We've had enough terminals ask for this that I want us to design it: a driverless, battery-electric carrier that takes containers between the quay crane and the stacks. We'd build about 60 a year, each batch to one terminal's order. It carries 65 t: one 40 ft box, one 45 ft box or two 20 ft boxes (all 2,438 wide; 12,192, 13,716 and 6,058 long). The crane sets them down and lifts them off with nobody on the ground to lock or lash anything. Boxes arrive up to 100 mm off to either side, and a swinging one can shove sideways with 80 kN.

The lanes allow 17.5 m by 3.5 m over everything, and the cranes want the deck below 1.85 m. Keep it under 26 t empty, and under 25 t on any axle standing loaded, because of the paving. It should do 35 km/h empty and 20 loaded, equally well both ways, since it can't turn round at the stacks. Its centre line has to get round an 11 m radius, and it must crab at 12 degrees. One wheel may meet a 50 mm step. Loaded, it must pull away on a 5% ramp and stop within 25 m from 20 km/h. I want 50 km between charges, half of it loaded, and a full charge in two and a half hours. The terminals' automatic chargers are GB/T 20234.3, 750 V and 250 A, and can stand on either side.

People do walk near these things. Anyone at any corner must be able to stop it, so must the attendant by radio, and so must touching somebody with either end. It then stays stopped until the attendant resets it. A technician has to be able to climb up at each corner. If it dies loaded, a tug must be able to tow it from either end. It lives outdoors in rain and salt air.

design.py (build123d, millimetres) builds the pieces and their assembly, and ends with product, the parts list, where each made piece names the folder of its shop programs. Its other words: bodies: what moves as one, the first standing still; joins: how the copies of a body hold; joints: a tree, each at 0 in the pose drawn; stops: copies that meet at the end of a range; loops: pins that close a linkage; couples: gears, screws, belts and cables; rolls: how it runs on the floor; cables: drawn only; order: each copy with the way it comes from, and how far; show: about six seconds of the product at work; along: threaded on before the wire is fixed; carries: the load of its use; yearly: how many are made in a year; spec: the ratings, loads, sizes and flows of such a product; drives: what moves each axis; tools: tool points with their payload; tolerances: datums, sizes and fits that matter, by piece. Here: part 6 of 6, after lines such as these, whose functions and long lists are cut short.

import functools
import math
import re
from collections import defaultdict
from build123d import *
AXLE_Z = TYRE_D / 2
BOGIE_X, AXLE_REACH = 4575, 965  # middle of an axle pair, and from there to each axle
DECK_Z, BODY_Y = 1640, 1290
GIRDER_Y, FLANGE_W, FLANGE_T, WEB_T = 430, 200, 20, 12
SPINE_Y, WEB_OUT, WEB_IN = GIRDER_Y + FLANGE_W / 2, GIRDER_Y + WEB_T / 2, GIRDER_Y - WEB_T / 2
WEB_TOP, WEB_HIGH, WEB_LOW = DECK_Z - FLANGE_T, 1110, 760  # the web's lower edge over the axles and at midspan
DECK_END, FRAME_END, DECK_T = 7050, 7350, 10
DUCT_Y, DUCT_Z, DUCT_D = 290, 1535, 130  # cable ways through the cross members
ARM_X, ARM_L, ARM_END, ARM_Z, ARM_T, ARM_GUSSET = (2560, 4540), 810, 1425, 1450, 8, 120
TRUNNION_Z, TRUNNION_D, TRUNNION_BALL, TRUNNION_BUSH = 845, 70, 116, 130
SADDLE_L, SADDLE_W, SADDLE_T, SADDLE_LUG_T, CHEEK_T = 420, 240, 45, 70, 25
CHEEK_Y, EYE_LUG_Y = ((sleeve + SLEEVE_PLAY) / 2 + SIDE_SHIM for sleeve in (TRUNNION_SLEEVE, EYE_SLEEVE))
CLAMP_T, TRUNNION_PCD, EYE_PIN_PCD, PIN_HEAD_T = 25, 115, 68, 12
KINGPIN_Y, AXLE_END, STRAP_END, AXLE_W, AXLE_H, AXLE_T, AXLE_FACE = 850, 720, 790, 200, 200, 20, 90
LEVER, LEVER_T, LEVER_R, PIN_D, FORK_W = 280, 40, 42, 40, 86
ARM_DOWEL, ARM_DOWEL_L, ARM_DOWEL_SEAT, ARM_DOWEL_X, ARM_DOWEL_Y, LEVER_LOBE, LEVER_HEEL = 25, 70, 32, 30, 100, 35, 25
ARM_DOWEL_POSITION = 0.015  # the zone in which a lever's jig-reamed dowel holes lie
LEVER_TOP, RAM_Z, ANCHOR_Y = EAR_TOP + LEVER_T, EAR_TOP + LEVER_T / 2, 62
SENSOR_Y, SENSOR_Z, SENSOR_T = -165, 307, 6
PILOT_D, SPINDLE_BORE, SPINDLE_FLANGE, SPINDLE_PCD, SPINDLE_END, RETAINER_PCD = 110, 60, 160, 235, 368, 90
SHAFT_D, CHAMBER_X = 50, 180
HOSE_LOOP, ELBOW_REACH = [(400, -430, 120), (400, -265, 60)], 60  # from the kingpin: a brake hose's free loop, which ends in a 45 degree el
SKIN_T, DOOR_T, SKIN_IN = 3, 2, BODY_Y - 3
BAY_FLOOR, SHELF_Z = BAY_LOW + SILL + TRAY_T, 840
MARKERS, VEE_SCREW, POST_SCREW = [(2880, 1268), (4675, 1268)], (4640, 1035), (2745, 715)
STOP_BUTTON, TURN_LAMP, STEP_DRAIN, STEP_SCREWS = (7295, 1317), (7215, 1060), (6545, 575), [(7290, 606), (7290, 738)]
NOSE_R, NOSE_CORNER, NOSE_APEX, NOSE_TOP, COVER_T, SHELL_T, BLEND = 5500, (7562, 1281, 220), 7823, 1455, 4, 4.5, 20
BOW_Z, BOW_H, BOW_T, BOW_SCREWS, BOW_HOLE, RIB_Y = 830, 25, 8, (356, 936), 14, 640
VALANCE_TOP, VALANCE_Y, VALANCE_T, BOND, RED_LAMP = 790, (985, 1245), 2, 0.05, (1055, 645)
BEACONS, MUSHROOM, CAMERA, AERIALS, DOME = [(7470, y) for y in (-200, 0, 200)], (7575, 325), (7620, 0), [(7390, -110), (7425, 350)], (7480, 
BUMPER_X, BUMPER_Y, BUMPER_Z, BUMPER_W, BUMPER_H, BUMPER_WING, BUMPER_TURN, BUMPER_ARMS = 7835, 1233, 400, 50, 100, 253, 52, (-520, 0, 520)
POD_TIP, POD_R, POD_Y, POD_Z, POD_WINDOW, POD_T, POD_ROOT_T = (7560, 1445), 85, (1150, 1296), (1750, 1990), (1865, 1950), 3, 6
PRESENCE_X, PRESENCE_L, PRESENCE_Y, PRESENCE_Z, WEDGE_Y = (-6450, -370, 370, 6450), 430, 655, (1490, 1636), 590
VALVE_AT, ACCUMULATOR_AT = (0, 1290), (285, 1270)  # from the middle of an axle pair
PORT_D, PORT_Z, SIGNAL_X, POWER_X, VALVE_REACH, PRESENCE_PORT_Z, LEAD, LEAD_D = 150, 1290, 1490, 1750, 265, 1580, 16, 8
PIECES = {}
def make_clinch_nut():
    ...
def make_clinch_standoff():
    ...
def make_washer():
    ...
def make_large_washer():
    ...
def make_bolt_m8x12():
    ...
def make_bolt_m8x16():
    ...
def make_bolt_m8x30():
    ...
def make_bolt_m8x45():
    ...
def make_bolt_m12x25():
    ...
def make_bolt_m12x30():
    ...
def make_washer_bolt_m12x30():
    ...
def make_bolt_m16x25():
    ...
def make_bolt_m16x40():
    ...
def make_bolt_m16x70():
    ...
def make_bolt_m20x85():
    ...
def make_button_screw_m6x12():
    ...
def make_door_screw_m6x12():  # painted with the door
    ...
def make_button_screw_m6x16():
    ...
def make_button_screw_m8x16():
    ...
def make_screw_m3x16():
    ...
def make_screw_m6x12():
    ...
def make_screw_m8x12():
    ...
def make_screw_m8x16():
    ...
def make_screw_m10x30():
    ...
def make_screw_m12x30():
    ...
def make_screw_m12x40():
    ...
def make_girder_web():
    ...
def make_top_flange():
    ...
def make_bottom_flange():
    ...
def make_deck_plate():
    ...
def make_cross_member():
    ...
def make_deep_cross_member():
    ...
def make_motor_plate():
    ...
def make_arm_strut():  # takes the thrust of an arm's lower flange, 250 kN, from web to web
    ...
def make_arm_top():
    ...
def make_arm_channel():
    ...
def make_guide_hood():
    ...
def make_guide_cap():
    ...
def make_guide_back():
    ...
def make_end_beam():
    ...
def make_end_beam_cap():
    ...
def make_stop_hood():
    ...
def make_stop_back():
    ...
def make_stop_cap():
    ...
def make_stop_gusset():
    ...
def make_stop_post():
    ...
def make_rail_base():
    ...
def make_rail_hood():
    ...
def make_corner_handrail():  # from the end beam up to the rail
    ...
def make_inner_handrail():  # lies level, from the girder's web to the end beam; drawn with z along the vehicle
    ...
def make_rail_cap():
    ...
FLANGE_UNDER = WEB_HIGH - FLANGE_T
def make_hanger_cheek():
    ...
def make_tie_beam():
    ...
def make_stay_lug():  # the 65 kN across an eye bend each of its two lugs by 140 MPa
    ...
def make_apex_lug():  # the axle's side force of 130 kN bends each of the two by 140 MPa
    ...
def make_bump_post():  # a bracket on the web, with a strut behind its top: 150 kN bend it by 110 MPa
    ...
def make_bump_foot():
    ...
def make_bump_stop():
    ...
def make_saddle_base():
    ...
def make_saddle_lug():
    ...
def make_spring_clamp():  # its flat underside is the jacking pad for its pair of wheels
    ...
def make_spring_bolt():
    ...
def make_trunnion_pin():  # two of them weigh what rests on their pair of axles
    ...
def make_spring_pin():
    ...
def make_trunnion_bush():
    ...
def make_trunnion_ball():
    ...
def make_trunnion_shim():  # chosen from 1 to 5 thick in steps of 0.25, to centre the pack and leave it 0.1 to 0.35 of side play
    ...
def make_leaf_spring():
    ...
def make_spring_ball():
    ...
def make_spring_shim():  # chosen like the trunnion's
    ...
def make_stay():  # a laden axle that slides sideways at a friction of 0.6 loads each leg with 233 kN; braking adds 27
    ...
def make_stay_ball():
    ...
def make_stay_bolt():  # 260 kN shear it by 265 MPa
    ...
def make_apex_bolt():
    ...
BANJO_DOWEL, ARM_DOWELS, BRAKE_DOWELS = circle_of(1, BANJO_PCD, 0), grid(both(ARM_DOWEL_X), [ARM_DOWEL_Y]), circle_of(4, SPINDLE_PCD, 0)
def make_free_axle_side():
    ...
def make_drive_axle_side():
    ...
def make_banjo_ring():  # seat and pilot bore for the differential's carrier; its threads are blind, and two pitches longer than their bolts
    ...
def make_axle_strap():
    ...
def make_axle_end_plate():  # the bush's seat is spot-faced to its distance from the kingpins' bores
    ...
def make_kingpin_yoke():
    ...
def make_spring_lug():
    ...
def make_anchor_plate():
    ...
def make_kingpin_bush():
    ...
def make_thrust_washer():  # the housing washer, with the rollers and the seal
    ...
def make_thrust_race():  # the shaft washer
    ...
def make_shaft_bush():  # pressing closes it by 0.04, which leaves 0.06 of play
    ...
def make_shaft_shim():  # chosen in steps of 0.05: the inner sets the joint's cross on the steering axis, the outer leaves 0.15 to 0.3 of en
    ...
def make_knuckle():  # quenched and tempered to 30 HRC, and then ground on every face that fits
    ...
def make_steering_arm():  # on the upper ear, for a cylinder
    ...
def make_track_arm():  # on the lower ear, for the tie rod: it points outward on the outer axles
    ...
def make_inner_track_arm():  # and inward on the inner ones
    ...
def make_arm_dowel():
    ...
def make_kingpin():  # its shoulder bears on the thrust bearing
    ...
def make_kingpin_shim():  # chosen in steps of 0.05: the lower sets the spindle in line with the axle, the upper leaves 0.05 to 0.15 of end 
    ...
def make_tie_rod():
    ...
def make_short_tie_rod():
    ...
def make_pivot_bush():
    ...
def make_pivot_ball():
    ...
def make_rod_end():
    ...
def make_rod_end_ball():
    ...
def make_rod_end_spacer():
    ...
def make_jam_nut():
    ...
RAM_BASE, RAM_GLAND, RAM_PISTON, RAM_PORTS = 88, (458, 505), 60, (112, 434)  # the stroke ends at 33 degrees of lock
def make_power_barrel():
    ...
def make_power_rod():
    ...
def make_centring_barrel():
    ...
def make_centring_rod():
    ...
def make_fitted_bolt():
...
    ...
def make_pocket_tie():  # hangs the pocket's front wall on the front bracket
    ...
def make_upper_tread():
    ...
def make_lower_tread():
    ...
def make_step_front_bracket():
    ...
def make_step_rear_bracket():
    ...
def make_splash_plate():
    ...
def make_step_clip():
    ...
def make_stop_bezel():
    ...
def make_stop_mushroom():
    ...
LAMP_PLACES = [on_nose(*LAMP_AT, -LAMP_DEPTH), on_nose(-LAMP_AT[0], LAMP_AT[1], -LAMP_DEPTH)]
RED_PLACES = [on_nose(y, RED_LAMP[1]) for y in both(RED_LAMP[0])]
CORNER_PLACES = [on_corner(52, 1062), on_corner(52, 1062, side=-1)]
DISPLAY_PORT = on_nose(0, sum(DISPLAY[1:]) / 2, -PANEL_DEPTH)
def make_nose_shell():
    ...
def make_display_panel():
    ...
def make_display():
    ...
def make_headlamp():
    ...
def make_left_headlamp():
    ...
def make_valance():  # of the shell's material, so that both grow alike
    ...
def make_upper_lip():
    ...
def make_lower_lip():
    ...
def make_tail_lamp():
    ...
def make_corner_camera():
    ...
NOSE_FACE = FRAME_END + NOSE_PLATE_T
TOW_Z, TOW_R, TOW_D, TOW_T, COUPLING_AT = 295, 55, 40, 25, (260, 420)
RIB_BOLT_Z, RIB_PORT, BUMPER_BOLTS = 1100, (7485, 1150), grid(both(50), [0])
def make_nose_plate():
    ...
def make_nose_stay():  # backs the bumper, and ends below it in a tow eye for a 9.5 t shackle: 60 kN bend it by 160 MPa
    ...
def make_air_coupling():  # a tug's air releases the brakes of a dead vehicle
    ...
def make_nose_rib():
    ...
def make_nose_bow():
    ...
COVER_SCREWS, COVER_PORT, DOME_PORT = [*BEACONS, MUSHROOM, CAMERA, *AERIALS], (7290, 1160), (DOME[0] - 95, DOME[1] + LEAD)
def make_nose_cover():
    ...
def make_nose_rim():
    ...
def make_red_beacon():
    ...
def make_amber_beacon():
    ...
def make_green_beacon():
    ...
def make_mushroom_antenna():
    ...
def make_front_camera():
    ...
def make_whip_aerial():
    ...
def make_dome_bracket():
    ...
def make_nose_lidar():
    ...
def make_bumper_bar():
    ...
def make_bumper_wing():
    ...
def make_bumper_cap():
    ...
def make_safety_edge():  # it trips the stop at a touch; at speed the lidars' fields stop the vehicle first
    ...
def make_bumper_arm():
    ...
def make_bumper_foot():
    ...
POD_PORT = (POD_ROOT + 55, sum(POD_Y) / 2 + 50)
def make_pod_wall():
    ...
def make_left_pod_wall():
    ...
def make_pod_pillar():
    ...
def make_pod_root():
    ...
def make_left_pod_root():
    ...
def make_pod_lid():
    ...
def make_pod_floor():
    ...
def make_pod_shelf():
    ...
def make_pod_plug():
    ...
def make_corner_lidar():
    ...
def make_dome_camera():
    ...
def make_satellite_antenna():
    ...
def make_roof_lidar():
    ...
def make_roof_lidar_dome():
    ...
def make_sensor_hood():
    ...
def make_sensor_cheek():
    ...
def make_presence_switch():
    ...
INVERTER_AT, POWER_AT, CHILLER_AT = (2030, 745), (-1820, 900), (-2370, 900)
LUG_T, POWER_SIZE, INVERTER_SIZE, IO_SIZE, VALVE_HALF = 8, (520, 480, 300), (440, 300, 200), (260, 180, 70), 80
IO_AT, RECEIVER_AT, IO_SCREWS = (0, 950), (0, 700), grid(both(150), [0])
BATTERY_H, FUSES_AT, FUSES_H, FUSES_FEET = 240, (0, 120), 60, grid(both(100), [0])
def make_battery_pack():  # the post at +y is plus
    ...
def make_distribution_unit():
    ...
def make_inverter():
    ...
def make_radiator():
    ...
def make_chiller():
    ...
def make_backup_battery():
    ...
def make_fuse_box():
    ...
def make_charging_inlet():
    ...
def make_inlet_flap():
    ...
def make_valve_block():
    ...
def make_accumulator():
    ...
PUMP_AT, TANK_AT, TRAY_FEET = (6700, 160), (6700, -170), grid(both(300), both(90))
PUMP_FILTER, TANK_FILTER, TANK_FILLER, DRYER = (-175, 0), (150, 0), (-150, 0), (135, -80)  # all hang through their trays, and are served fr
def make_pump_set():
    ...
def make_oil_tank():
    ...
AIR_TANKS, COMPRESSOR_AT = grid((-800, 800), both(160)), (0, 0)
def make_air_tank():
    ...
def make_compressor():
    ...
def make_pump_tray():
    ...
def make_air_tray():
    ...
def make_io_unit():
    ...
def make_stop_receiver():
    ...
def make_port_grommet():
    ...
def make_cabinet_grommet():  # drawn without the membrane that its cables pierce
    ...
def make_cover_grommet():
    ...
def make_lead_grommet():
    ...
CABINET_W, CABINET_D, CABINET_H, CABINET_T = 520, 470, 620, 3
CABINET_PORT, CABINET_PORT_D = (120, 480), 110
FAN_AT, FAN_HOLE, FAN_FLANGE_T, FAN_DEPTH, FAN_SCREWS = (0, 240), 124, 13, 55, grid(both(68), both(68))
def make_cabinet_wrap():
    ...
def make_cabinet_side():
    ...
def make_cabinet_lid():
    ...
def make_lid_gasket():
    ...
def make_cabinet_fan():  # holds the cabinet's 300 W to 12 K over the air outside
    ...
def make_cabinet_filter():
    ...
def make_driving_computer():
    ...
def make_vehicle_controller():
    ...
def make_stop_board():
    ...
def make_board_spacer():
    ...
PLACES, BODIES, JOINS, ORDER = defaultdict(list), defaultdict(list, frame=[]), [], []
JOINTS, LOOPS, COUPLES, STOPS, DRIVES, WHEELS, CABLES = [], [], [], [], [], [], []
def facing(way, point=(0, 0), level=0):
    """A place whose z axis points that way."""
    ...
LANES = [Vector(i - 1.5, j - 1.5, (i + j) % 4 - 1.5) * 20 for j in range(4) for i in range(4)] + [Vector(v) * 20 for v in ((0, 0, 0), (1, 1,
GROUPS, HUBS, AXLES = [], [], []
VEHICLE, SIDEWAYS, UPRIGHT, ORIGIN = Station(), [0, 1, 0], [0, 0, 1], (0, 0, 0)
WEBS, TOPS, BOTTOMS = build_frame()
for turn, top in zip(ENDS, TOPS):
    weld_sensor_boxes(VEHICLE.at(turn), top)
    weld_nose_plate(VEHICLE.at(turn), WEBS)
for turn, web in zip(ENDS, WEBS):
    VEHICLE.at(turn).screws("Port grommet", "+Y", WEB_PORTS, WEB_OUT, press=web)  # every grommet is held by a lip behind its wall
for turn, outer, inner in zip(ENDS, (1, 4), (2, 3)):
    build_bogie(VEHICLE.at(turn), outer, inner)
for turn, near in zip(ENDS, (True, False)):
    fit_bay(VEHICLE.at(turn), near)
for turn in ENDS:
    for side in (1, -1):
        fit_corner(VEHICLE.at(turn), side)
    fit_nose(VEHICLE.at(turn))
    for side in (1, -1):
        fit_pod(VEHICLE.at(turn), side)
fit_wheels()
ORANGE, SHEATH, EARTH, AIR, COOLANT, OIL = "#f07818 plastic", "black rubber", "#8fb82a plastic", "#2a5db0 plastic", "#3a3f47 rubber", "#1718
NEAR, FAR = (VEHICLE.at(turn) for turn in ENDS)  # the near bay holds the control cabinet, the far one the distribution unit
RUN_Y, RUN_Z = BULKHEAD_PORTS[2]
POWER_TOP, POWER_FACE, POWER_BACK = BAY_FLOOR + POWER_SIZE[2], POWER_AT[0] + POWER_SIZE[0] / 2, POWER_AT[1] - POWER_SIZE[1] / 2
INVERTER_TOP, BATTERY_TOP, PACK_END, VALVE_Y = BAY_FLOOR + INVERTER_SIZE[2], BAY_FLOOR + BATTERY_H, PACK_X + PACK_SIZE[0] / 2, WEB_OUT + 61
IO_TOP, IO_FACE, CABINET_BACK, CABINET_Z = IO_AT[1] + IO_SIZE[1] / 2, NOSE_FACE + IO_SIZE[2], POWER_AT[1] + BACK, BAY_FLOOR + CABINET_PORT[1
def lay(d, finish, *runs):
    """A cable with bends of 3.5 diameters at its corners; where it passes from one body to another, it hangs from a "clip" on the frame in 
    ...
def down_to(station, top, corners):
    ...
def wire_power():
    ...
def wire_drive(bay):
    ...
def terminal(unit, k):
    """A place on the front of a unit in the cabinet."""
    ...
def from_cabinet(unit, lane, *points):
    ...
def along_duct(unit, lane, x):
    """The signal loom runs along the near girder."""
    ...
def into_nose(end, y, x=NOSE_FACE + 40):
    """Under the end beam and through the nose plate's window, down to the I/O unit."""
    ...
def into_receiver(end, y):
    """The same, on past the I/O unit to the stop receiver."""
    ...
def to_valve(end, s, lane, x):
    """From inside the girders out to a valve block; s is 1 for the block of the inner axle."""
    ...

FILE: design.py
def wire_control():
    lanes, brake_lanes = iter(range(16)), iter(range(16, 20))
    for end, e in ((NEAR, -1), (FAR, 1)):
        for unit, d, into, y in (("computer", 10, into_nose, 60), ("board", 10, into_receiver, 115)):
            lane = next(lanes)
            drop = NEAR.run((-e * (DECK_END - 36), DUCT_Y, RUN_Z), lane=lane)
            lay(d, SHEATH, along_duct(unit, lane, e * (DECK_END - 36)), drop, into(end, -e * y))
    for end, e in ((NEAR, -1), (FAR, 1)):
        for s in (1, -1):
            x, fall = BOGIE_X - s * VALVE_REACH, ARM_X[1] - 60 * s  # they fall between the arm's two struts
            for unit, d, lane, last in (("controller", 12, next(lanes), 15), ("board", 6, next(brake_lanes), 16)):  # valve drive and sensors; brake release and steering shut-off
                lay(d, SHEATH, along_duct(unit, lane, e * fall), NEAR.run((-e * fall, DUCT_Y, PORT_Z), (-e * x, DUCT_Y, PORT_Z), lane=lane), to_valve(end, s, last, x))
            x, lane = PRESENCE_X[2], next(lanes)
            lay(6, SHEATH, along_duct("controller", lane, e * x)[:-1], end.run((x, -e * DUCT_Y + 12 * s, DUCT_Z), (x, -e * DUCT_Y + 12 * s, PRESENCE_PORT_Z), (x, s * (WEDGE_Y - 35), PRESENCE_PORT_Z)))
            x = PRESENCE_X[3]
            lay(6, SHEATH, end.run((x, s * (WEDGE_Y - 35), PRESENCE_PORT_Z), (x, s * 260, PRESENCE_PORT_Z), (DECK_END - 40, s * 260, PRESENCE_PORT_Z), (DECK_END - 40, s * 260, RUN_Z)), into_nose(end, s * 30))
    for unit, d, x in (("controller", 10, 1900), ("board", 6, 1930)):  # CAN, and both channels of safe torque off
        lane = next(lanes)
        lay(d, SHEATH, down_to(FAR, INVERTER_TOP, from_cabinet(unit, lane, (-SIGNAL_X, -RUN_Y - 20, PORT_Z)) + FAR.run((x, RUN_Y + 20, PORT_Z))))
        lay(d, SHEATH, down_to(NEAR, INVERTER_TOP, from_cabinet(unit, lane + 2, (-SIGNAL_X, RUN_Y, PORT_Z), (1500, RUN_Y, RUN_Z)) + NEAR.run((x, RUN_Y + 20, RUN_Z))))
    for unit, d, lane, x in (("controller", 10, 2, -100), ("board", 6, 20, -130)):  # to the distribution unit: CAN, and the coils of the pumps' contactors
        lay(d, SHEATH, down_to(FAR, POWER_TOP, from_cabinet(unit, lane, (-SIGNAL_X, -RUN_Y, PORT_Z), (1500, -RUN_Y, RUN_Z)) + FAR.run((POWER_AT[0] + x, RUN_Y + 120, RUN_Z))))
    port = POWER_AT[1] + CABINET_PORT[0]
    for k, (unit, place) in enumerate((("computer", -4), ("controller", 1), ("board", 0))):  # 24 V from the fuse box, both poles in one sheath
        (x, y, z), out = terminal(unit, place), port - 25 + 25 * k
        rise = [(x, out, z)] * (unit != "computer")
        lay(10, SHEATH, down_to(NEAR, BATTERY_TOP + FUSES_H, NEAR.run((x, y, z), *rise, (x, out, CABINET_Z), (CHILLER_AT[0], out, CABINET_Z))))
    (x, y, z), (_, face, level) = terminal("board", 7), terminal("controller", 7)
    lay(8, SHEATH, NEAR.run((x, y, z + 35), (x, face + 60, z + 35), (x, face + 60, level - 40), (x, face, level - 40)))  # watchdog contact and relay state
    x, z = POWER_AT[0] + CABINET_W / 2 + CABINET_T - FAN_DEPTH, BAY_FLOOR + FAN_AT[1] + 8
    lay(5, SHEATH, NEAR.run((x, POWER_AT[1], z), (x - 58, POWER_AT[1], z), (x - 58, face, z)))  # the cabinet's fan


def pipe_end(end):
    level, tray = FLANGE_UNDER + 145, WEB_LOW - FLANGE_T
    lay(32, OIL, end.run((PUMP_AT[0] - 180, TANK_AT[1] + 130, level), (PUMP_AT[0] - 180, PUMP_AT[1] - 85, level)))
    for s in (1, -1):
        lay(16, OIL, end.run(*((BOGIE_X + s * u, s * (WEB_OUT + 34), ACCUMULATOR_AT[1]) for u in (VALVE_HALF, ACCUMULATOR_AT[0] - 45))))
        lay(6, SHEATH, end.run(*((BOGIE_X, s * y, z) for y, z in ((GIRDER_Y + CHEEK_Y + CHEEK_T + PIN_HEAD_T, TRUNNION_Z), (WEB_OUT + 104, TRUNNION_Z), (WEB_OUT + 104, VALVE_AT[1] - 85)))))  # the weighing pin
        x = BOGIE_X - s * VALVE_REACH
        for lane, y, start in ((12, 35 + 12 * s, (PUMP_AT[0] - 270, PUMP_AT[1] + 20 * s, level)), (13, -35 + 12 * s, (TANK_AT[0] - 265, TANK_AT[1] + 20 * s, level))):  # pressure and return
            lay(19, OIL, end.run(start, (6280, *start[1:]), (6120, y, PORT_Z), (x + LANES[lane].X, y, PORT_Z)), to_valve(end, s, lane, x))
        tank_x, tank_y = AIR_TANKS[-1][0], s * AIR_TANKS[-1][1]
        lay(12, AIR, end.run((tank_x + 200, tank_y, tray + 313), (tank_x + 200, tank_y, 1200), (2700, tank_y, 1200), (2950, s * 90, PORT_Z), (x, s * 90, PORT_Z)), to_valve(end, s, 14, x))
        outlet = end.point(20, 20 * s, 0)
        lay(12, AIR, VEHICLE.run(*((DRYER[0] + outlet[0], DRYER[1] + outlet[1], z) for z in (tray + 330, 1160))), end.run((tank_x - 200, tank_y, 1160), (tank_x - 200, tank_y, tray + 313)))
        for k, (lamp_x, z) in enumerate(MARKERS):
            y, turn = WEB_OUT + 185 + 10 * k, BOGIE_X + 20 * k
            lay(6, SHEATH, end.run((lamp_x + LEAD, s * SKIN_IN, z), (lamp_x + LEAD, s * (y + 30), z), (turn, s * (y + 30), PORT_Z), (turn, s * (WEB_OUT + 110), PORT_Z)))


def pipe_towing_air():
    """One line joins the two outside couplings and the shuttle valves of all four valve blocks."""
    y, z, level = *COUPLING_AT, PORT_Z - 55

    def branch(end, s, lane):
        x = BOGIE_X - s * VALVE_REACH
        return end.run((x + LANES[lane].X, 0, level)) + end.run((x, s * 250, PORT_Z), lane=lane) + to_valve(end, s, lane, x)

    for end in (NEAR, FAR):
        lay(8, AIR, end.run((FRAME_END, y, z), (FRAME_END - 150, y, z), (FRAME_END - 150, y, 900), (FRAME_END - 150, 0, 1150), (6250, 0, 1150), (6120, 0, level)), branch(end, -1, 17))
        lay(8, AIR, branch(end, -1, 18)[::-1], branch(end, 1, 18))
    lay(8, AIR, branch(NEAR, 1, 17)[::-1], branch(FAR, 1, 17))


def wire_axle(axle, number, tag):
    """Hoses and leads leave the valve block, pass the web, fall between the V-stay's legs, and hang in loops to the axle."""
    x, z, lanes = AXLE_REACH - VALVE_REACH, PORT_Z - AXLE_Z, iter(range(12))

    def drop(side):
        lane, y = next(lanes), 100 * side
        shift = LANES[lane]
        return (axle.run((AXLE_REACH - VALVE_HALF, VALVE_Y + shift.Y, z + shift.Z), body="frame") +
                axle.run((x, VALVE_Y, z), (x, y, z), lane=lane, body="frame") + axle.run((x + shift.X, y + shift.Y, RAM_Z), body="clip"), x + shift.X, y + shift.Y)

    for side, barrel, bore, d in ((1, f"power barrel {number}", 100, 19), (-1, f"centring barrel {number}", 80, 16)):
        for k, port in enumerate(RAM_PORTS):
            (start, u, v), y = drop(side), side * (ANCHOR_Y + port)
            lay(d, OIL, start, axle.run((u, v, 40), body="slack"), axle.run((LEVER + bore / 2 + 110, y, RAM_Z), (LEVER + bore / 2 + 24, y, RAM_Z), body=barrel))
        for k, (d, finish) in enumerate(((13, AIR), (6, SHEATH))):  # twin air line, and the wheel's speed sensor
            (start, u, v), knuckle = drop(side), f"knuckle {tag[side]}"
            clip = [(190, 190), (190, 320)] if side > 0 else [(190, -320), (-170, -320)]
            target = [(CHAMBER_X + ELBOW_REACH, -45 - ELBOW_REACH, 0), (CHAMBER_X, -45, 0)] if k == 0 else [(CHAMBER_X + 20, -45, 90), (CHAMBER_X + 20, SPINDLE_FLANGE, 90)]
            corner, lift = axle.at(Rot(0, 0, 90 - 90 * side) * Pos(0, KINGPIN_Y, 0), knuckle), 20 * k
            loop = corner.run(*((*at, level + lift) for *at, level in HOSE_LOOP), body=f"axle {number}")  # not clamped: it pays out as the wheel steers
            lay(d, finish, start, axle.run((u, v, 20), body="slack"), axle.run(*((along, across + side * lift, 130 + lift) for along, across in clip)), loop, corner.run(*target))
    start, u, v = drop(1)
    lay(6, SHEATH, start, axle.run((u, v, 60), body="slack"), axle.run((LEVER + 140, ANCHOR_Y + 220, RAM_Z), (LEVER + 59, ANCHOR_Y + 220, RAM_Z), body=f"power barrel {number}"))
    start, u, v = drop(1)
    low = -SENSOR_Z - SENSOR_T - 15
    lay(6, SHEATH, start, axle.run((u, v, 20), body="slack"), axle.run((170, 300, 150), (115, 575, 110), (115, 575, -170), (0, 620, low), (0, KINGPIN_Y - 18, low)))


def wire_nose(end):
    def behind(place, back=3, at=(LEAD, 0)):
        return end.at(place).run((*at, -55), (*at, -back))

    def through_rib(s, k, unit=IO_AT):
        x, z = NOSE_FACE + 30 + 16 * (k % 2), unit[1] - 60 + 20 * k
        return end.run((x, s * IO_SIZE[0] / 2, z), (x, s * 260, z)) + end.run((RIB_PORT[0], s * (RIB_Y - 130), RIB_PORT[1]), (RIB_PORT[0], s * (RIB_Y + 110), RIB_PORT[1]), lane=(1, 2, 4, 7, 9, 10, 13)[k])

    for k, at in enumerate(COVER_SCREWS):
        y, (_, z) = -90 + 25 * k, RECEIVER_AT if at in AERIALS else IO_AT
        lay(6, SHEATH, end.run((IO_FACE, y, z), (IO_FACE + 80, y, z), (IO_FACE + 80, y, 1200)), behind(Pos(*at, NOSE_TOP)))
    bar, arm, x = BUMPER_Z + BUMPER_H / 2, BUMPER_Z + 29, BUMPER_X + BUMPER_W / 2 + 10
    lay(6, SHEATH, end.run((x, 0, bar - 2), (x, 0, bar + 22), (x - 90, 0, bar + 22), (x - 150, 0, arm), (NOSE_FACE + 40, 0, arm), (NOSE_FACE + 40, 0, RECEIVER_AT[1] - IO_SIZE[1] / 2)))  # the safety edge
    lay(8, SHEATH, end.run((IO_FACE, 0, IO_AT[1] + 50), (IO_FACE + 130, 0, IO_AT[1] + 50), (IO_FACE + 130, 0, 1180)), behind(DISPLAY_PORT, 0, (0, 0)))
    x, y = DOME_PORT
    lay(6, SHEATH, through_rib(1, 6), end.run((x, y, 1330), (x, y, DOME[2]), (DOME[0] - 3, y, DOME[2])))
    for s, lamp, tail, corner in zip((1, -1), LAMP_PLACES, RED_PLACES[::-1], CORNER_PLACES):
        out = "+Y" if s > 0 else "-Y"
        lay(8, SHEATH, through_rib(s, 0), behind(lamp, 0, (0, -60)))
        lay(6, SHEATH, through_rib(s, 1), behind(tail * Pos(0, 0, BOND + VALANCE_T)))
        lay(6, SHEATH, through_rib(s, 2), behind(corner))
        lay(6, SHEATH, through_rib(s, 3), behind(facing(out, TURN_LAMP, s * BODY_Y)))
        lay(8, SHEATH, through_rib(s, 4, RECEIVER_AT), end.at(facing(out, STOP_BUTTON, s * BODY_Y)).run((0, 0, -110), (0, 0, -55)))
        hole, plug = (COVER_PORT[0], s * COVER_PORT[1]), (POD_PORT[0], s * POD_PORT[1])
        lay(22, SHEATH, through_rib(s, 5), end.run((*hole, 1200), (*hole, 1540), (*plug, 1660), (*plug, POD_Z[0] - 30)))
        x, y = POD_TIP[0] + LEAD, s * POD_TIP[1]
        for k, (start, level) in enumerate(((POD_Z[0] + 3, 1800), (POD_WINDOW[0] - 3, 1825), (POD_Z[1] - 3, 1962))):  # camera, lidar, and the sensor on the lid
            u = plug[0] - 7 + 7 * k
            lay(6, SHEATH, end.run((x, y, start), (x, y, level), (u, plug[1], level), (u, plug[1], POD_Z[0] + 10)))


wire_power()
wire_control()
pipe_towing_air()
for end in (NEAR, FAR):
    wire_drive(end)
    pipe_end(end)
    wire_nose(end)
for built in AXLES:
    wire_axle(*built)

if __name__ == "__main__":
    assembly = Compound(children=[
        *[place * make_clinch_nut() for place in PLACES["Clinch nut"]],  # Clinch nut
        *[place * make_clinch_standoff() for place in PLACES["Clinch standoff"]],  # Clinch standoff
        *[place * make_washer() for place in PLACES["Washer"]],  # Washer
        *[place * make_large_washer() for place in PLACES["Large washer"]],  # Large washer
        *[place * make_bolt_m8x12() for place in PLACES["Bolt M8x12"]],  # Bolt M8x12
        *[place * make_bolt_m8x16() for place in PLACES["Bolt M8x16"]],  # Bolt M8x16
        *[place * make_bolt_m8x30() for place in PLACES["Bolt M8x30"]],  # Bolt M8x30
        *[place * make_bolt_m8x45() for place in PLACES["Bolt M8x45"]],  # Bolt M8x45
        *[place * make_bolt_m12x25() for place in PLACES["Bolt M12x25"]],  # Bolt M12x25
        *[place * make_bolt_m12x30() for place in PLACES["Bolt M12x30"]],  # Bolt M12x30
        *[place * make_washer_bolt_m12x30() for place in PLACES["Washer bolt M12x30"]],  # Washer bolt M12x30
        *[place * make_bolt_m16x25() for place in PLACES["Bolt M16x25"]],  # Bolt M16x25
        *[place * make_bolt_m16x40() for place in PLACES["Bolt M16x40"]],  # Bolt M16x40
        *[place * make_bolt_m16x70() for place in PLACES["Bolt M16x70"]],  # Bolt M16x70
        *[place * make_bolt_m20x85() for place in PLACES["Bolt M20x85"]],  # Bolt M20x85
        *[place * make_button_screw_m6x12() for place in PLACES["Button screw M6x12"]],  # Button screw M6x12
        *[place * make_door_screw_m6x12() for place in PLACES["Door screw M6x12"]],  # Door screw M6x12
        *[place * make_button_screw_m6x16() for place in PLACES["Button screw M6x16"]],  # Button screw M6x16
        *[place * make_button_screw_m8x16() for place in PLACES["Button screw M8x16"]],  # Button screw M8x16
        *[place * make_screw_m3x16() for place in PLACES["Screw M3x16"]],  # Screw M3x16
        *[place * make_screw_m6x12() for place in PLACES["Screw M6x12"]],  # Screw M6x12
        *[place * make_screw_m8x12() for place in PLACES["Screw M8x12"]],  # Screw M8x12
        *[place * make_screw_m8x16() for place in PLACES["Screw M8x16"]],  # Screw M8x16
        *[place * make_screw_m10x30() for place in PLACES["Screw M10x30"]],  # Screw M10x30
        *[place * make_screw_m12x30() for place in PLACES["Screw M12x30"]],  # Screw M12x30
        *[place * make_screw_m12x40() for place in PLACES["Screw M12x40"]],  # Screw M12x40
        *[place * make_girder_web() for place in PLACES["Girder web"]],  # Girder web
        *[place * make_top_flange() for place in PLACES["Top flange"]],  # Top flange
        *[place * make_bottom_flange() for place in PLACES["Bottom flange"]],  # Bottom flange
        *[place * make_deck_plate() for place in PLACES["Deck plate"]],  # Deck plate
        *[place * make_cross_member() for place in PLACES["Cross member"]],  # Cross member
        *[place * make_deep_cross_member() for place in PLACES["Deep cross member"]],  # Deep cross member
        *[place * make_motor_plate() for place in PLACES["Motor plate"]],  # Motor plate
        *[place * make_arm_strut() for place in PLACES["Arm strut"]],  # Arm strut
        *[place * make_arm_top() for place in PLACES["Arm top"]],  # Arm top
        *[place * make_arm_channel() for place in PLACES["Arm channel"]],  # Arm channel
        *[place * make_guide_hood() for place in PLACES["Guide hood"]],  # Guide hood
        *[place * make_guide_cap() for place in PLACES["Guide cap"]],  # Guide cap
        *[place * make_guide_back() for place in PLACES["Guide back"]],  # Guide back
        *[place * make_end_beam() for place in PLACES["End beam"]],  # End beam
        *[place * make_end_beam_cap() for place in PLACES["End beam cap"]],  # End beam cap
        *[place * make_stop_hood() for place in PLACES["Stop hood"]],  # Stop hood
        *[place * make_stop_back() for place in PLACES["Stop back"]],  # Stop back
        *[place * make_stop_cap() for place in PLACES["Stop cap"]],  # Stop cap
        *[place * make_stop_gusset() for place in PLACES["Stop gusset"]],  # Stop gusset
        *[place * make_stop_post() for place in PLACES["Stop post"]],  # Stop post
        *[place * make_rail_base() for place in PLACES["Rail base"]],  # Rail base
        *[place * make_rail_hood() for place in PLACES["Rail hood"]],  # Rail hood
        *[place * make_rail_cap() for place in PLACES["Rail cap"]],  # Rail cap
        *[place * make_corner_handrail() for place in PLACES["Corner handrail"]],  # Corner handrail
        *[place * make_inner_handrail() for place in PLACES["Inner handrail"]],  # Inner handrail
        *[place * make_hanger_cheek() for place in PLACES["Hanger cheek"]],  # Hanger cheek
        *[place * make_tie_beam() for place in PLACES["Tie beam"]],  # Tie beam
        *[place * make_stay_lug() for place in PLACES["Stay lug"]],  # Stay lug
        *[place * make_apex_lug() for place in PLACES["Apex lug"]],  # Apex lug
        *[place * make_bump_post() for place in PLACES["Bump post"]],  # Bump post
        *[place * make_bump_foot() for place in PLACES["Bump foot"]],  # Bump foot
        *[place * make_bump_stop() for place in PLACES["Bump stop"]],  # Bump stop
        *[place * make_saddle_base() for place in PLACES["Saddle base"]],  # Saddle base
        *[place * make_saddle_lug() for place in PLACES["Saddle lug"]],  # Saddle lug
        *[place * make_spring_clamp() for place in PLACES["Spring clamp"]],  # Spring clamp
        *[place * make_spring_bolt() for place in PLACES["Spring bolt"]],  # Spring bolt
        *[place * make_trunnion_pin() for place in PLACES["Trunnion pin"]],  # Trunnion pin
        *[place * make_spring_pin() for place in PLACES["Spring pin"]],  # Spring pin
        *[place * make_trunnion_bush() for place in PLACES["Trunnion bush"]],  # Trunnion bush
        *[place * make_trunnion_ball() for place in PLACES["Trunnion ball"]],  # Trunnion ball
        *[place * make_trunnion_shim() for place in PLACES["Trunnion shim"]],  # Trunnion shim
        *[place * make_leaf_spring() for place in PLACES["Leaf spring"]],  # Leaf spring
        *[place * make_spring_ball() for place in PLACES["Spring ball"]],  # Spring ball
        *[place * make_spring_shim() for place in PLACES["Spring shim"]],  # Spring shim
        *[place * make_stay() for place in PLACES["Stay"]],  # Stay
        *[place * make_stay_ball() for place in PLACES["Stay ball"]],  # Stay ball
        *[place * make_stay_bolt() for place in PLACES["Stay bolt"]],  # Stay bolt
        *[place * make_apex_bolt() for place in PLACES["Apex bolt"]],  # Apex bolt
        *[place * make_free_axle_side() for place in PLACES["Free axle side"]],  # Free axle side
        *[place * make_drive_axle_side() for place in PLACES["Drive axle side"]],  # Drive axle side
        *[place * make_banjo_ring() for place in PLACES["Banjo ring"]],  # Banjo ring
        *[place * make_axle_strap() for place in PLACES["Axle strap"]],  # Axle strap
        *[place * make_axle_end_plate() for place in PLACES["Axle end plate"]],  # Axle end plate
        *[place * make_kingpin_yoke() for place in PLACES["Kingpin yoke"]],  # Kingpin yoke
        *[place * make_spring_lug() for place in PLACES["Spring lug"]],  # Spring lug
        *[place * make_anchor_plate() for place in PLACES["Anchor plate"]],  # Anchor plate
        *[place * make_kingpin_bush() for place in PLACES["Kingpin bush"]],  # Kingpin bush
        *[place * make_thrust_washer() for place in PLACES["Thrust washer"]],  # Thrust washer
        *[place * make_thrust_race() for place in PLACES["Thrust race"]],  # Thrust race
        *[place * make_shaft_bush() for place in PLACES["Shaft bush"]],  # Shaft bush
        *[place * make_shaft_shim() for place in PLACES["Shaft shim"]],  # Shaft shim
        *[place * make_knuckle() for place in PLACES["Knuckle"]],  # Knuckle
        *[place * make_steering_arm() for place in PLACES["Steering arm"]],  # Steering arm
        *[place * make_track_arm() for place in PLACES["Track arm"]],  # Track arm
        *[place * make_inner_track_arm() for place in PLACES["Inner track arm"]],  # Inner track arm
        *[place * make_arm_dowel() for place in PLACES["Arm dowel"]],  # Arm dowel
        *[place * make_kingpin() for place in PLACES["Kingpin"]],  # Kingpin
        *[place * make_kingpin_shim() for place in PLACES["Kingpin shim"]],  # Kingpin shim
        *[place * make_tie_rod() for place in PLACES["Tie rod"]],  # Tie rod
        *[place * make_short_tie_rod() for place in PLACES["Short tie rod"]],  # Short tie rod
        *[place * make_pivot_bush() for place in PLACES["Pivot bush"]],  # Pivot bush
        *[place * make_pivot_ball() for place in PLACES["Pivot ball"]],  # Pivot ball
        *[place * make_rod_end() for place in PLACES["Rod end"]],  # Rod end
        *[place * make_rod_end_ball() for place in PLACES["Rod end ball"]],  # Rod end ball
        *[place * make_rod_end_spacer() for place in PLACES["Rod end spacer"]],  # Rod end spacer
        *[place * make_jam_nut() for place in PLACES["Jam nut"]],  # Jam nut
        *[place * make_power_barrel() for place in PLACES["Power barrel"]],  # Power barrel
        *[place * make_power_rod() for place in PLACES["Power rod"]],  # Power rod
        *[place * make_centring_barrel() for place in PLACES["Centring barrel"]],  # Centring barrel
        *[place * make_centring_rod() for place in PLACES["Centring rod"]],  # Centring rod
        *[place * make_fitted_bolt() for place in PLACES["Fitted bolt"]],  # Fitted bolt
        *[place * make_flange_nut() for place in PLACES["Flange nut"]],  # Flange nut
        *[place * make_angle_bracket() for place in PLACES["Angle bracket"]],  # Angle bracket
        *[place * make_angle_sensor() for place in PLACES["Angle sensor"]],  # Angle sensor
        *[place * make_angle_magnet() for place in PLACES["Angle magnet"]],  # Angle magnet
        *[place * make_spindle() for place in PLACES["Spindle"]],  # Spindle
        *[place * make_bearing_shim() for place in PLACES["Bearing shim"]],  # Bearing shim
        *[place * make_ring_dowel() for place in PLACES["Ring dowel"]],  # Ring dowel
        *[place * make_brake_dowel() for place in PLACES["Brake dowel"]],  # Brake dowel
        *[place * make_cap_dowel() for place in PLACES["Cap dowel"]],  # Cap dowel
        *[place * make_inner_cup() for place in PLACES["Inner cup"]],  # Inner cup
        *[place * make_inner_cone() for place in PLACES["Inner cone"]],  # Inner cone
        *[place * make_outer_cup() for place in PLACES["Outer cup"]],  # Outer cup
        *[place * make_outer_cone() for place in PLACES["Outer cone"]],  # Outer cone
        *[place * make_hub_seal() for place in PLACES["Hub seal"]],  # Hub seal
        *[place * make_hub() for place in PLACES["Hub"]],  # Hub
        *[place * make_hub_cap() for place in PLACES["Hub cap"]],  # Hub cap
        *[place * make_planet_carrier() for place in PLACES["Planet carrier"]],  # Planet carrier
        *[place * make_carrier_plate() for place in PLACES["Carrier plate"]],  # Carrier plate
        *[place * make_cap_seal() for place in PLACES["Cap seal"]],  # Cap seal
        *[place * make_oil_plug() for place in PLACES["Oil plug"]],  # Oil plug
        *[place * make_bearing_retainer() for place in PLACES["Bearing retainer"]],  # Bearing retainer
        *[place * make_ring_gear() for place in PLACES["Ring gear"]],  # Ring gear
        *[place * make_ring_carrier() for place in PLACES["Ring carrier"]],  # Ring carrier
        *[place * make_ring_circlip() for place in PLACES["Ring circlip"]],  # Ring circlip
        *[place * make_sun_gear() for place in PLACES["Sun gear"]],  # Sun gear
        *[place * make_planet_gear() for place in PLACES["Planet gear"]],  # Planet gear
        *[place * make_planet_pin() for place in PLACES["Planet pin"]],  # Planet pin
        *[place * make_planet_bearing() for place in PLACES["Planet bearing"]],  # Planet bearing
        *[place * make_end_screw() for place in PLACES["End screw"]],  # End screw
        *[place * make_brake() for place in PLACES["Brake"]],  # Brake
        *[place * make_brake_chamber() for place in PLACES["Brake chamber"]],  # Brake chamber
        *[place * make_brake_drum() for place in PLACES["Brake drum"]],  # Brake drum
        *[place * make_wheel_stud() for place in PLACES["Wheel stud"]],  # Wheel stud
        *[place * make_wheel_nut() for place in PLACES["Wheel nut"]],  # Wheel nut
        *[place * make_rim() for place in PLACES["Rim"]],  # Rim
        *[place * make_tyre() for place in PLACES["Tyre"]],  # Tyre
        *[place * make_inner_shaft() for place in PLACES["Inner shaft"]],  # Inner shaft
        *[place * make_shaft_cross() for place in PLACES["Shaft cross"]],  # Shaft cross
        *[place * make_stub_shaft() for place in PLACES["Stub shaft"]],  # Stub shaft
        *[place * make_differential_carrier() for place in PLACES["Differential carrier"]],  # Differential carrier
        *[place * make_crown_wheel() for place in PLACES["Crown wheel"]],  # Crown wheel
        *[place * make_side_gear() for place in PLACES["Side gear"]],  # Side gear
        *[place * make_bevel_pinion() for place in PLACES["Bevel pinion"]],  # Bevel pinion
        *[place * make_axle_bowl() for place in PLACES["Axle bowl"]],  # Axle bowl
        *[place * make_cardan_flange() for place in PLACES["Cardan flange"]],  # Cardan flange
        *[place * make_cardan_cross() for place in PLACES["Cardan cross"]],  # Cardan cross
        *[place * make_cardan_tube() for place in PLACES["Cardan tube"]],  # Cardan tube
        *[place * make_cardan_slip() for place in PLACES["Cardan slip"]],  # Cardan slip
        *[place * make_motor_stator() for place in PLACES["Motor stator"]],  # Motor stator
        *[place * make_motor_rotor() for place in PLACES["Motor rotor"]],  # Motor rotor
        *[place * make_end_bulkhead() for place in PLACES["End bulkhead"]],  # End bulkhead
        *[place * make_inner_bulkhead() for place in PLACES["Inner bulkhead"]],  # Inner bulkhead
        *[place * make_middle_bulkhead() for place in PLACES["Middle bulkhead"]],  # Middle bulkhead
        *[place * make_bracket_foot() for place in PLACES["Bracket foot"]],  # Bracket foot
        *[place * make_sill() for place in PLACES["Sill"]],  # Sill
        *[place * make_sill_sleeve() for place in PLACES["Sill sleeve"]],  # Sill sleeve
        *[place * make_bay_floor() for place in PLACES["Bay floor"]],  # Bay floor
        *[place * make_pack_shelf() for place in PLACES["Pack shelf"]],  # Pack shelf
        *[place * make_bay_wall() for place in PLACES["Bay wall"]],  # Bay wall
        *[place * make_pack_rail() for place in PLACES["Pack rail"]],  # Pack rail
        *[place * make_cooler_baffle() for place in PLACES["Cooler baffle"]],  # Cooler baffle
        *[place * make_inlet_bracket() for place in PLACES["Inlet bracket"]],  # Inlet bracket
        *[place * make_bay_top() for place in PLACES["Bay top"]],  # Bay top
        *[place * make_well_pan() for place in PLACES["Well pan"]],  # Well pan
        *[place * make_well_end() for place in PLACES["Well end"]],  # Well end
        *[place * make_well_gutter() for place in PLACES["Well gutter"]],  # Well gutter
        *[place * make_gutter_end() for place in PLACES["Gutter end"]],  # Gutter end
        *[place * make_drain_pipe() for place in PLACES["Drain pipe"]],  # Drain pipe
        *[place * make_gutter_seal() for place in PLACES["Gutter seal"]],  # Gutter seal
        *[place * make_centre_door() for place in PLACES["Centre door"]],  # Centre door
        *[place * make_door_rail() for place in PLACES["Door rail"]],  # Door rail
        *[place * make_cooler_door() for place in PLACES["Cooler door"]],  # Cooler door
        *[place * make_inlet_door() for place in PLACES["Inlet door"]],  # Inlet door
        *[place * make_door_hinge() for place in PLACES["Door hinge"]],  # Door hinge
        *[place * make_hinge_leaf() for place in PLACES["Hinge leaf"]],  # Hinge leaf
        *[place * make_gas_spring_eyes_tube() for place in PLACES["Gas spring eyes tube"]],  # Gas spring eyes tube
        *[place * make_gas_spring_eyes_rod() for place in PLACES["Gas spring eyes rod"]],  # Gas spring eyes rod

        *[place * make_shoulder_screw() for place in PLACES["Shoulder screw"]],  # Shoulder screw
        *[place * make_gas_spring_boss() for place in PLACES["Gas spring boss"]],  # Gas spring boss
        *[place * make_gas_spring_lug() for place in PLACES["Gas spring lug"]],  # Gas spring lug
        *[place * make_latch_housing() for place in PLACES["Latch housing"]],  # Latch housing
        *[place * make_latch_pin() for place in PLACES["Latch pin"]],  # Latch pin
        *[place * make_arch_top() for place in PLACES["Arch top"]],  # Arch top
        *[place * make_left_arch_top() for place in PLACES["Left arch top"]],  # Left arch top
        *[place * make_arch_side() for place in PLACES["Arch side"]],  # Arch side
        *[place * make_post_return() for place in PLACES["Post return"]],  # Post return
        *[place * make_vee_return() for place in PLACES["Vee return"]],  # Vee return
        *[place * make_arch_stay() for place in PLACES["Arch stay"]],  # Arch stay
        *[place * make_arch_rib() for place in PLACES["Arch rib"]],  # Arch rib
        *[place * make_arch_ledge() for place in PLACES["Arch ledge"]],  # Arch ledge
        *[place * make_arch_clip() for place in PLACES["Arch clip"]],  # Arch clip
        *[place * make_arch_ramp() for place in PLACES["Arch ramp"]],  # Arch ramp
        *[place * make_arch_spacer() for place in PLACES["Arch spacer"]],  # Arch spacer
        *[place * make_marker_lamp() for place in PLACES["Marker lamp"]],  # Marker lamp
        *[place * make_turn_lamp() for place in PLACES["Turn lamp"]],  # Turn lamp
        *[place * make_step_side() for place in PLACES["Step side"]],  # Step side
        *[place * make_step_top() for place in PLACES["Step top"]],  # Step top
        *[place * make_step_pocket() for place in PLACES["Step pocket"]],  # Step pocket
        *[place * make_pocket_roof() for place in PLACES["Pocket roof"]],  # Pocket roof
        *[place * make_pocket_wall() for place in PLACES["Pocket wall"]],  # Pocket wall
        *[place * make_pocket_tie() for place in PLACES["Pocket tie"]],  # Pocket tie
        *[place * make_upper_tread() for place in PLACES["Upper tread"]],  # Upper tread
        *[place * make_lower_tread() for place in PLACES["Lower tread"]],  # Lower tread
        *[place * make_step_front_bracket() for place in PLACES["Step front bracket"]],  # Step front bracket
        *[place * make_step_rear_bracket() for place in PLACES["Step rear bracket"]],  # Step rear bracket
        *[place * make_splash_plate() for place in PLACES["Splash plate"]],  # Splash plate
        *[place * make_step_clip() for place in PLACES["Step clip"]],  # Step clip
        *[place * make_stop_bezel() for place in PLACES["Stop bezel"]],  # Stop bezel
        *[place * make_stop_mushroom() for place in PLACES["Stop mushroom"]],  # Stop mushroom
        *[place * make_nose_shell() for place in PLACES["Nose shell"]],  # Nose shell
        *[place * make_display_panel() for place in PLACES["Display panel"]],  # Display panel
        *[place * make_display() for place in PLACES["Display"]],  # Display
        *[place * make_headlamp() for place in PLACES["Headlamp"]],  # Headlamp
        *[place * make_left_headlamp() for place in PLACES["Left headlamp"]],  # Left headlamp
        *[place * make_valance() for place in PLACES["Valance"]],  # Valance
        *[place * make_upper_lip() for place in PLACES["Upper lip"]],  # Upper lip
        *[place * make_lower_lip() for place in PLACES["Lower lip"]],  # Lower lip
        *[place * make_tail_lamp() for place in PLACES["Tail lamp"]],  # Tail lamp
        *[place * make_corner_camera() for place in PLACES["Corner camera"]],  # Corner camera
        *[place * make_nose_plate() for place in PLACES["Nose plate"]],  # Nose plate
        *[place * make_nose_stay() for place in PLACES["Nose stay"]],  # Nose stay
        *[place * make_air_coupling() for place in PLACES["Air coupling"]],  # Air coupling
        *[place * make_nose_rib() for place in PLACES["Nose rib"]],  # Nose rib
        *[place * make_nose_bow() for place in PLACES["Nose bow"]],  # Nose bow
        *[place * make_nose_cover() for place in PLACES["Nose cover"]],  # Nose cover
        *[place * make_nose_rim() for place in PLACES["Nose rim"]],  # Nose rim
        *[place * make_red_beacon() for place in PLACES["Red beacon"]],  # Red beacon
        *[place * make_amber_beacon() for place in PLACES["Amber beacon"]],  # Amber beacon
        *[place * make_green_beacon() for place in PLACES["Green beacon"]],  # Green beacon
        *[place * make_mushroom_antenna() for place in PLACES["Mushroom antenna"]],  # Mushroom antenna
        *[place * make_front_camera() for place in PLACES["Front camera"]],  # Front camera
        *[place * make_whip_aerial() for place in PLACES["Whip aerial"]],  # Whip aerial
        *[place * make_dome_bracket() for place in PLACES["Dome bracket"]],  # Dome bracket
        *[place * make_nose_lidar() for place in PLACES["Nose lidar"]],  # Nose lidar
        *[place * make_bumper_bar() for place in PLACES["Bumper bar"]],  # Bumper bar
        *[place * make_bumper_wing() for place in PLACES["Bumper wing"]],  # Bumper wing
        *[place * make_bumper_cap() for place in PLACES["Bumper cap"]],  # Bumper cap
        *[place * make_safety_edge() for place in PLACES["Safety edge"]],  # Safety edge
        *[place * make_bumper_arm() for place in PLACES["Bumper arm"]],  # Bumper arm
        *[place * make_bumper_foot() for place in PLACES["Bumper foot"]],  # Bumper foot
        *[place * make_pod_wall() for place in PLACES["Pod wall"]],  # Pod wall
        *[place * make_left_pod_wall() for place in PLACES["Left pod wall"]],  # Left pod wall
        *[place * make_pod_pillar() for place in PLACES["Pod pillar"]],  # Pod pillar
        *[place * make_pod_root() for place in PLACES["Pod root"]],  # Pod root
        *[place * make_left_pod_root() for place in PLACES["Left pod root"]],  # Left pod root
        *[place * make_pod_lid() for place in PLACES["Pod lid"]],  # Pod lid
        *[place * make_pod_floor() for place in PLACES["Pod floor"]],  # Pod floor
        *[place * make_pod_shelf() for place in PLACES["Pod shelf"]],  # Pod shelf
        *[place * make_pod_plug() for place in PLACES["Pod plug"]],  # Pod plug
        *[place * make_corner_lidar() for place in PLACES["Corner lidar"]],  # Corner lidar
        *[place * make_dome_camera() for place in PLACES["Dome camera"]],  # Dome camera
        *[place * make_satellite_antenna() for place in PLACES["Satellite antenna"]],  # Satellite antenna
        *[place * make_roof_lidar() for place in PLACES["Roof lidar"]],  # Roof lidar
        *[place * make_roof_lidar_dome() for place in PLACES["Roof lidar dome"]],  # Roof lidar dome
        *[place * make_sensor_hood() for place in PLACES["Sensor hood"]],  # Sensor hood
        *[place * make_sensor_cheek() for place in PLACES["Sensor cheek"]],  # Sensor cheek
        *[place * make_presence_switch() for place in PLACES["Presence switch"]],  # Presence switch
        *[place * make_battery_pack() for place in PLACES["Battery pack"]],  # Battery pack
        *[place * make_distribution_unit() for place in PLACES["Distribution unit"]],  # Distribution unit
        *[place * make_inverter() for place in PLACES["Inverter"]],  # Inverter
        *[place * make_radiator() for place in PLACES["Radiator"]],  # Radiator
        *[place * make_chiller() for place in PLACES["Chiller"]],  # Chiller
        *[place * make_backup_battery() for place in PLACES["Backup battery"]],  # Backup battery
        *[place * make_fuse_box() for place in PLACES["Fuse box"]],  # Fuse box
        *[place * make_charging_inlet() for place in PLACES["Charging inlet"]],  # Charging inlet
        *[place * make_inlet_flap() for place in PLACES["Inlet flap"]],  # Inlet flap
        *[place * make_valve_block() for place in PLACES["Valve block"]],  # Valve block
        *[place * make_accumulator() for place in PLACES["Accumulator"]],  # Accumulator
        *[place * make_pump_set() for place in PLACES["Pump set"]],  # Pump set
        *[place * make_oil_tank() for place in PLACES["Oil tank"]],  # Oil tank
        *[place * make_air_tank() for place in PLACES["Air tank"]],  # Air tank
        *[place * make_compressor() for place in PLACES["Compressor"]],  # Compressor
        *[place * make_pump_tray() for place in PLACES["Pump tray"]],  # Pump tray
        *[place * make_air_tray() for place in PLACES["Air tray"]],  # Air tray
        *[place * make_io_unit() for place in PLACES["Io unit"]],  # Io unit
        *[place * make_stop_receiver() for place in PLACES["Stop receiver"]],  # Stop receiver
        *[place * make_port_grommet() for place in PLACES["Port grommet"]],  # Port grommet
        *[place * make_cabinet_grommet() for place in PLACES["Cabinet grommet"]],  # Cabinet grommet
        *[place * make_cover_grommet() for place in PLACES["Cover grommet"]],  # Cover grommet
        *[place * make_lead_grommet() for place in PLACES["Lead grommet"]],  # Lead grommet
        *[place * make_cabinet_wrap() for place in PLACES["Cabinet wrap"]],  # Cabinet wrap
        *[place * make_cabinet_side() for place in PLACES["Cabinet side"]],  # Cabinet side
        *[place * make_cabinet_lid() for place in PLACES["Cabinet lid"]],  # Cabinet lid
        *[place * make_lid_gasket() for place in PLACES["Lid gasket"]],  # Lid gasket
        *[place * make_cabinet_fan() for place in PLACES["Cabinet fan"]],  # Cabinet fan
        *[place * make_cabinet_filter() for place in PLACES["Cabinet filter"]],  # Cabinet filter
        *[place * make_driving_computer() for place in PLACES["Driving computer"]],  # Driving computer
        *[place * make_vehicle_controller() for place in PLACES["Vehicle controller"]],  # Vehicle controller
        *[place * make_stop_board() for place in PLACES["Stop board"]],  # Stop board
        *[place * make_board_spacer() for place in PLACES["Board spacer"]],  # Board spacer
    ])

PAYLOAD, TURN_R, CRAB = 65000, 9600, 15  # the middle line's radius in the tightest turn
LEVEL = {joint["name"] + ".turn": 0 for joint in JOINTS if joint["name"].startswith("equaliser")}


def steer(*angles):
    return {**LEVEL, **{f"steer {k + 1}": round(angle, 1) for k, angle in enumerate(angles)}}


def turning():
    """Each axle's first wheel points its spindle at one centre, beside the vehicle's middle."""
    kingpins = [axle.point(0, KINGPIN_Y, 0) for axle, _, _ in sorted(AXLES, key=lambda built: built[1])]
    return [math.degrees(math.atan(-x / (y + TURN_R))) for x, y, _ in kingpins]


LEVER_LIMITS = {"datums": [[0, ARM_DOWEL_Y, -LEVER_T / 2], [*ARM_DOWELS[0], 0]],  # a lever's two dowels are tight in it and in the knuckle
                "features": [{"at": [*at, 0], "size": "H7", "position": ARM_DOWEL_POSITION} for at in ARM_DOWELS]}

product = {
    "name": "Autonomous port container carrier",
    "yearly": 60,

    "pieces": PIECES,
    "bodies": BODIES,
    "joins": JOINS,
    "joints": JOINTS,
    "loops": LOOPS,
    "couples": COUPLES,
    "stops": STOPS,
    "drives": DRIVES,
    "rolls": {"along": [1, 0, 0], "wheels": WHEELS},
    "tools": [{"on": "Deck plate-1", "at": [0, 0, DECK_Z], "payload_kg": PAYLOAD}],
    "carries": [{"on": [f"Arm top-{k + 1}" for k in range(len(PLACES["Arm top"]))], "newtons": round(PAYLOAD * 9.81)}],
    # 616 V (192 cells: 540 V empty, 701 V at the end of a charge; every unit on it is rated 750 V): eight fused packs in series, plus to minus
    #   (22 mm orange, 120 mm2), to the distribution unit. It takes 600 A at full power (690 A when nearly empty) for the half minute of a start, and under 250 A when cruising. From there:
    #   two traction inverters, 260 A each, and from each three phases, 450 A peak, and the resolver's lead to its motor;
    #   two steering pumps, 27 A each (30 A at 353 V AC); the compressor, 8 A; the chiller, 9 A; the 24 V converter, 11 A.
    # Each charging inlet, 250 A: DC+, DC-, earth, and one lead for its six signal contacts and its flap, all to the distribution unit's charge controller.
    #   Its contactors shut only after the charger's handshake, and the vehicle doesn't drive while CC2 reads a plug.
    # 24 V, 250 A: the distribution unit's converter, with the back-up battery (200 A). From the unit's fused outlets: each nose's I/O unit (11 A, fuse 15),
    #   each cooling module (30 A, fuse 40) and each pump's emergency motor (63 A, fuse 80). From the fuse box on the battery: the driving computer
    #   (11 A, fuse 15), the vehicle controller (20 A, with the cabinet's fan, fuse 25) and the stop board (3.5 A, with both stop receivers, fuse 7.5).
    #   If the 616 V rail fails, the cooling is shed and the battery gives 183 A: enough to hold the steering and stop, and the accumulators centre the axles.
    # The 616 V rail floats and is watched by the insulation monitor; each case on it is bonded to the frame by its bolts, on lands left bare of paint.
    # Vehicle controller: CAN to inverters, distribution unit and packs; one cable to each valve block, which drives its axle's steering valve
    #   and brake modulator and reads the cylinder, angle and wheel-speed sensors, a weighing pin and the marker lamps; the four inner container switches.
    #   It allows 35 km/h empty and 20 km/h and 0.1 g laden, and no start with a load over 350 off centre (13.9 t on a tyre at most)
    #   or with over 24.5 t on an axle: what the weighing pins show, and the 2 t or so of axle, wheels and leaf packs below them. It holds the motors to 1130 N m when an inner axle is steered beyond 11 degrees.
    # Driving computer: Ethernet to each nose's I/O unit, and from there, with 24 V, to lamps, sign, beacons, cameras, lidars, the GNSS and 5G antennas and the outer container switches.
    # Stop: two loops run from the stop board through each nose's stop receiver, and so through the radio stop (both whip aerials), two buttons and
    #   the bumper's safety edge; each also passes one channel of the controller's watchdog relay, which opens too if the computer falls silent or a lidar's field is broken.
    #   Each loop holds a force-guided relay. Either takes both channels of safe torque off from both inverters and, by leads of its own, the current
    #   from all four brake release valves: the spring brakes go on. The steering keeps its power while the vehicle brakes (5.7 s laden at 0.1 g, so the delay is still to be matched to the spring brakes in tests); after about 5 s two timed
    #   relays, one on each channel, drop too. Either shuts the four valve blocks' shut-off valves, which lock all eight cylinders against pumps and accumulators alike, and
    #   opens the contactors of all four pump motors. All relays stay off until the attendant's transmitter gives a fresh reset, and only if all have dropped.
    # Towing: a tug's air at either nose's coupling passes the shuttle valves, releases the spring brakes, and opens the shut-off valves so that the accumulators centre
    #   the axles; if its hose parts, the brakes go on. It pulls on the two eyes under that nose.
    "cables": CABLES,
    "order": ORDER,
    "tolerances": {lever: LEVER_LIMITS for lever in ("Steering arm", "Track arm", "Inner track arm")},
    "show": [{"move": {"roll": 2000, **steer(0, 0, 0, 0)}, "seconds": 1.5},
             {"move": steer(*turning()), "seconds": 1},
             {"move": steer(-CRAB, -CRAB, -CRAB, -CRAB), "seconds": 1.5},
             {"move": steer(0, 0, 0, 0), "seconds": 0.75},
             {"move": {"roll": 0, **steer(0, 0, 0, 0)}, "seconds": 1.5}],
    "spec": {"size": [15780, 3080, 2110], "grams": 23000000, "volts": 616,
             "loads": [{"on": "Guide hood-1", "newtons": 80000, "way": [0, -1, 0]},  # a container that lands off centre
                       {"on": "Lower tread-1", "newtons": 1500, "way": [0, 0, -1]},
                       {"on": "Bumper bar-1", "newtons": 5000, "way": [1, 0, 0]},
                       {"on": "Nose stay-1", "newtons": 60000, "way": [-1, 0, 0], "at": NEAR.point(FRAME_END - TOW_R + TOW_D / 2, -GIRDER_Y, TOW_Z)}]},  # a tow: rolling the laden vehicle takes 17 kN
}
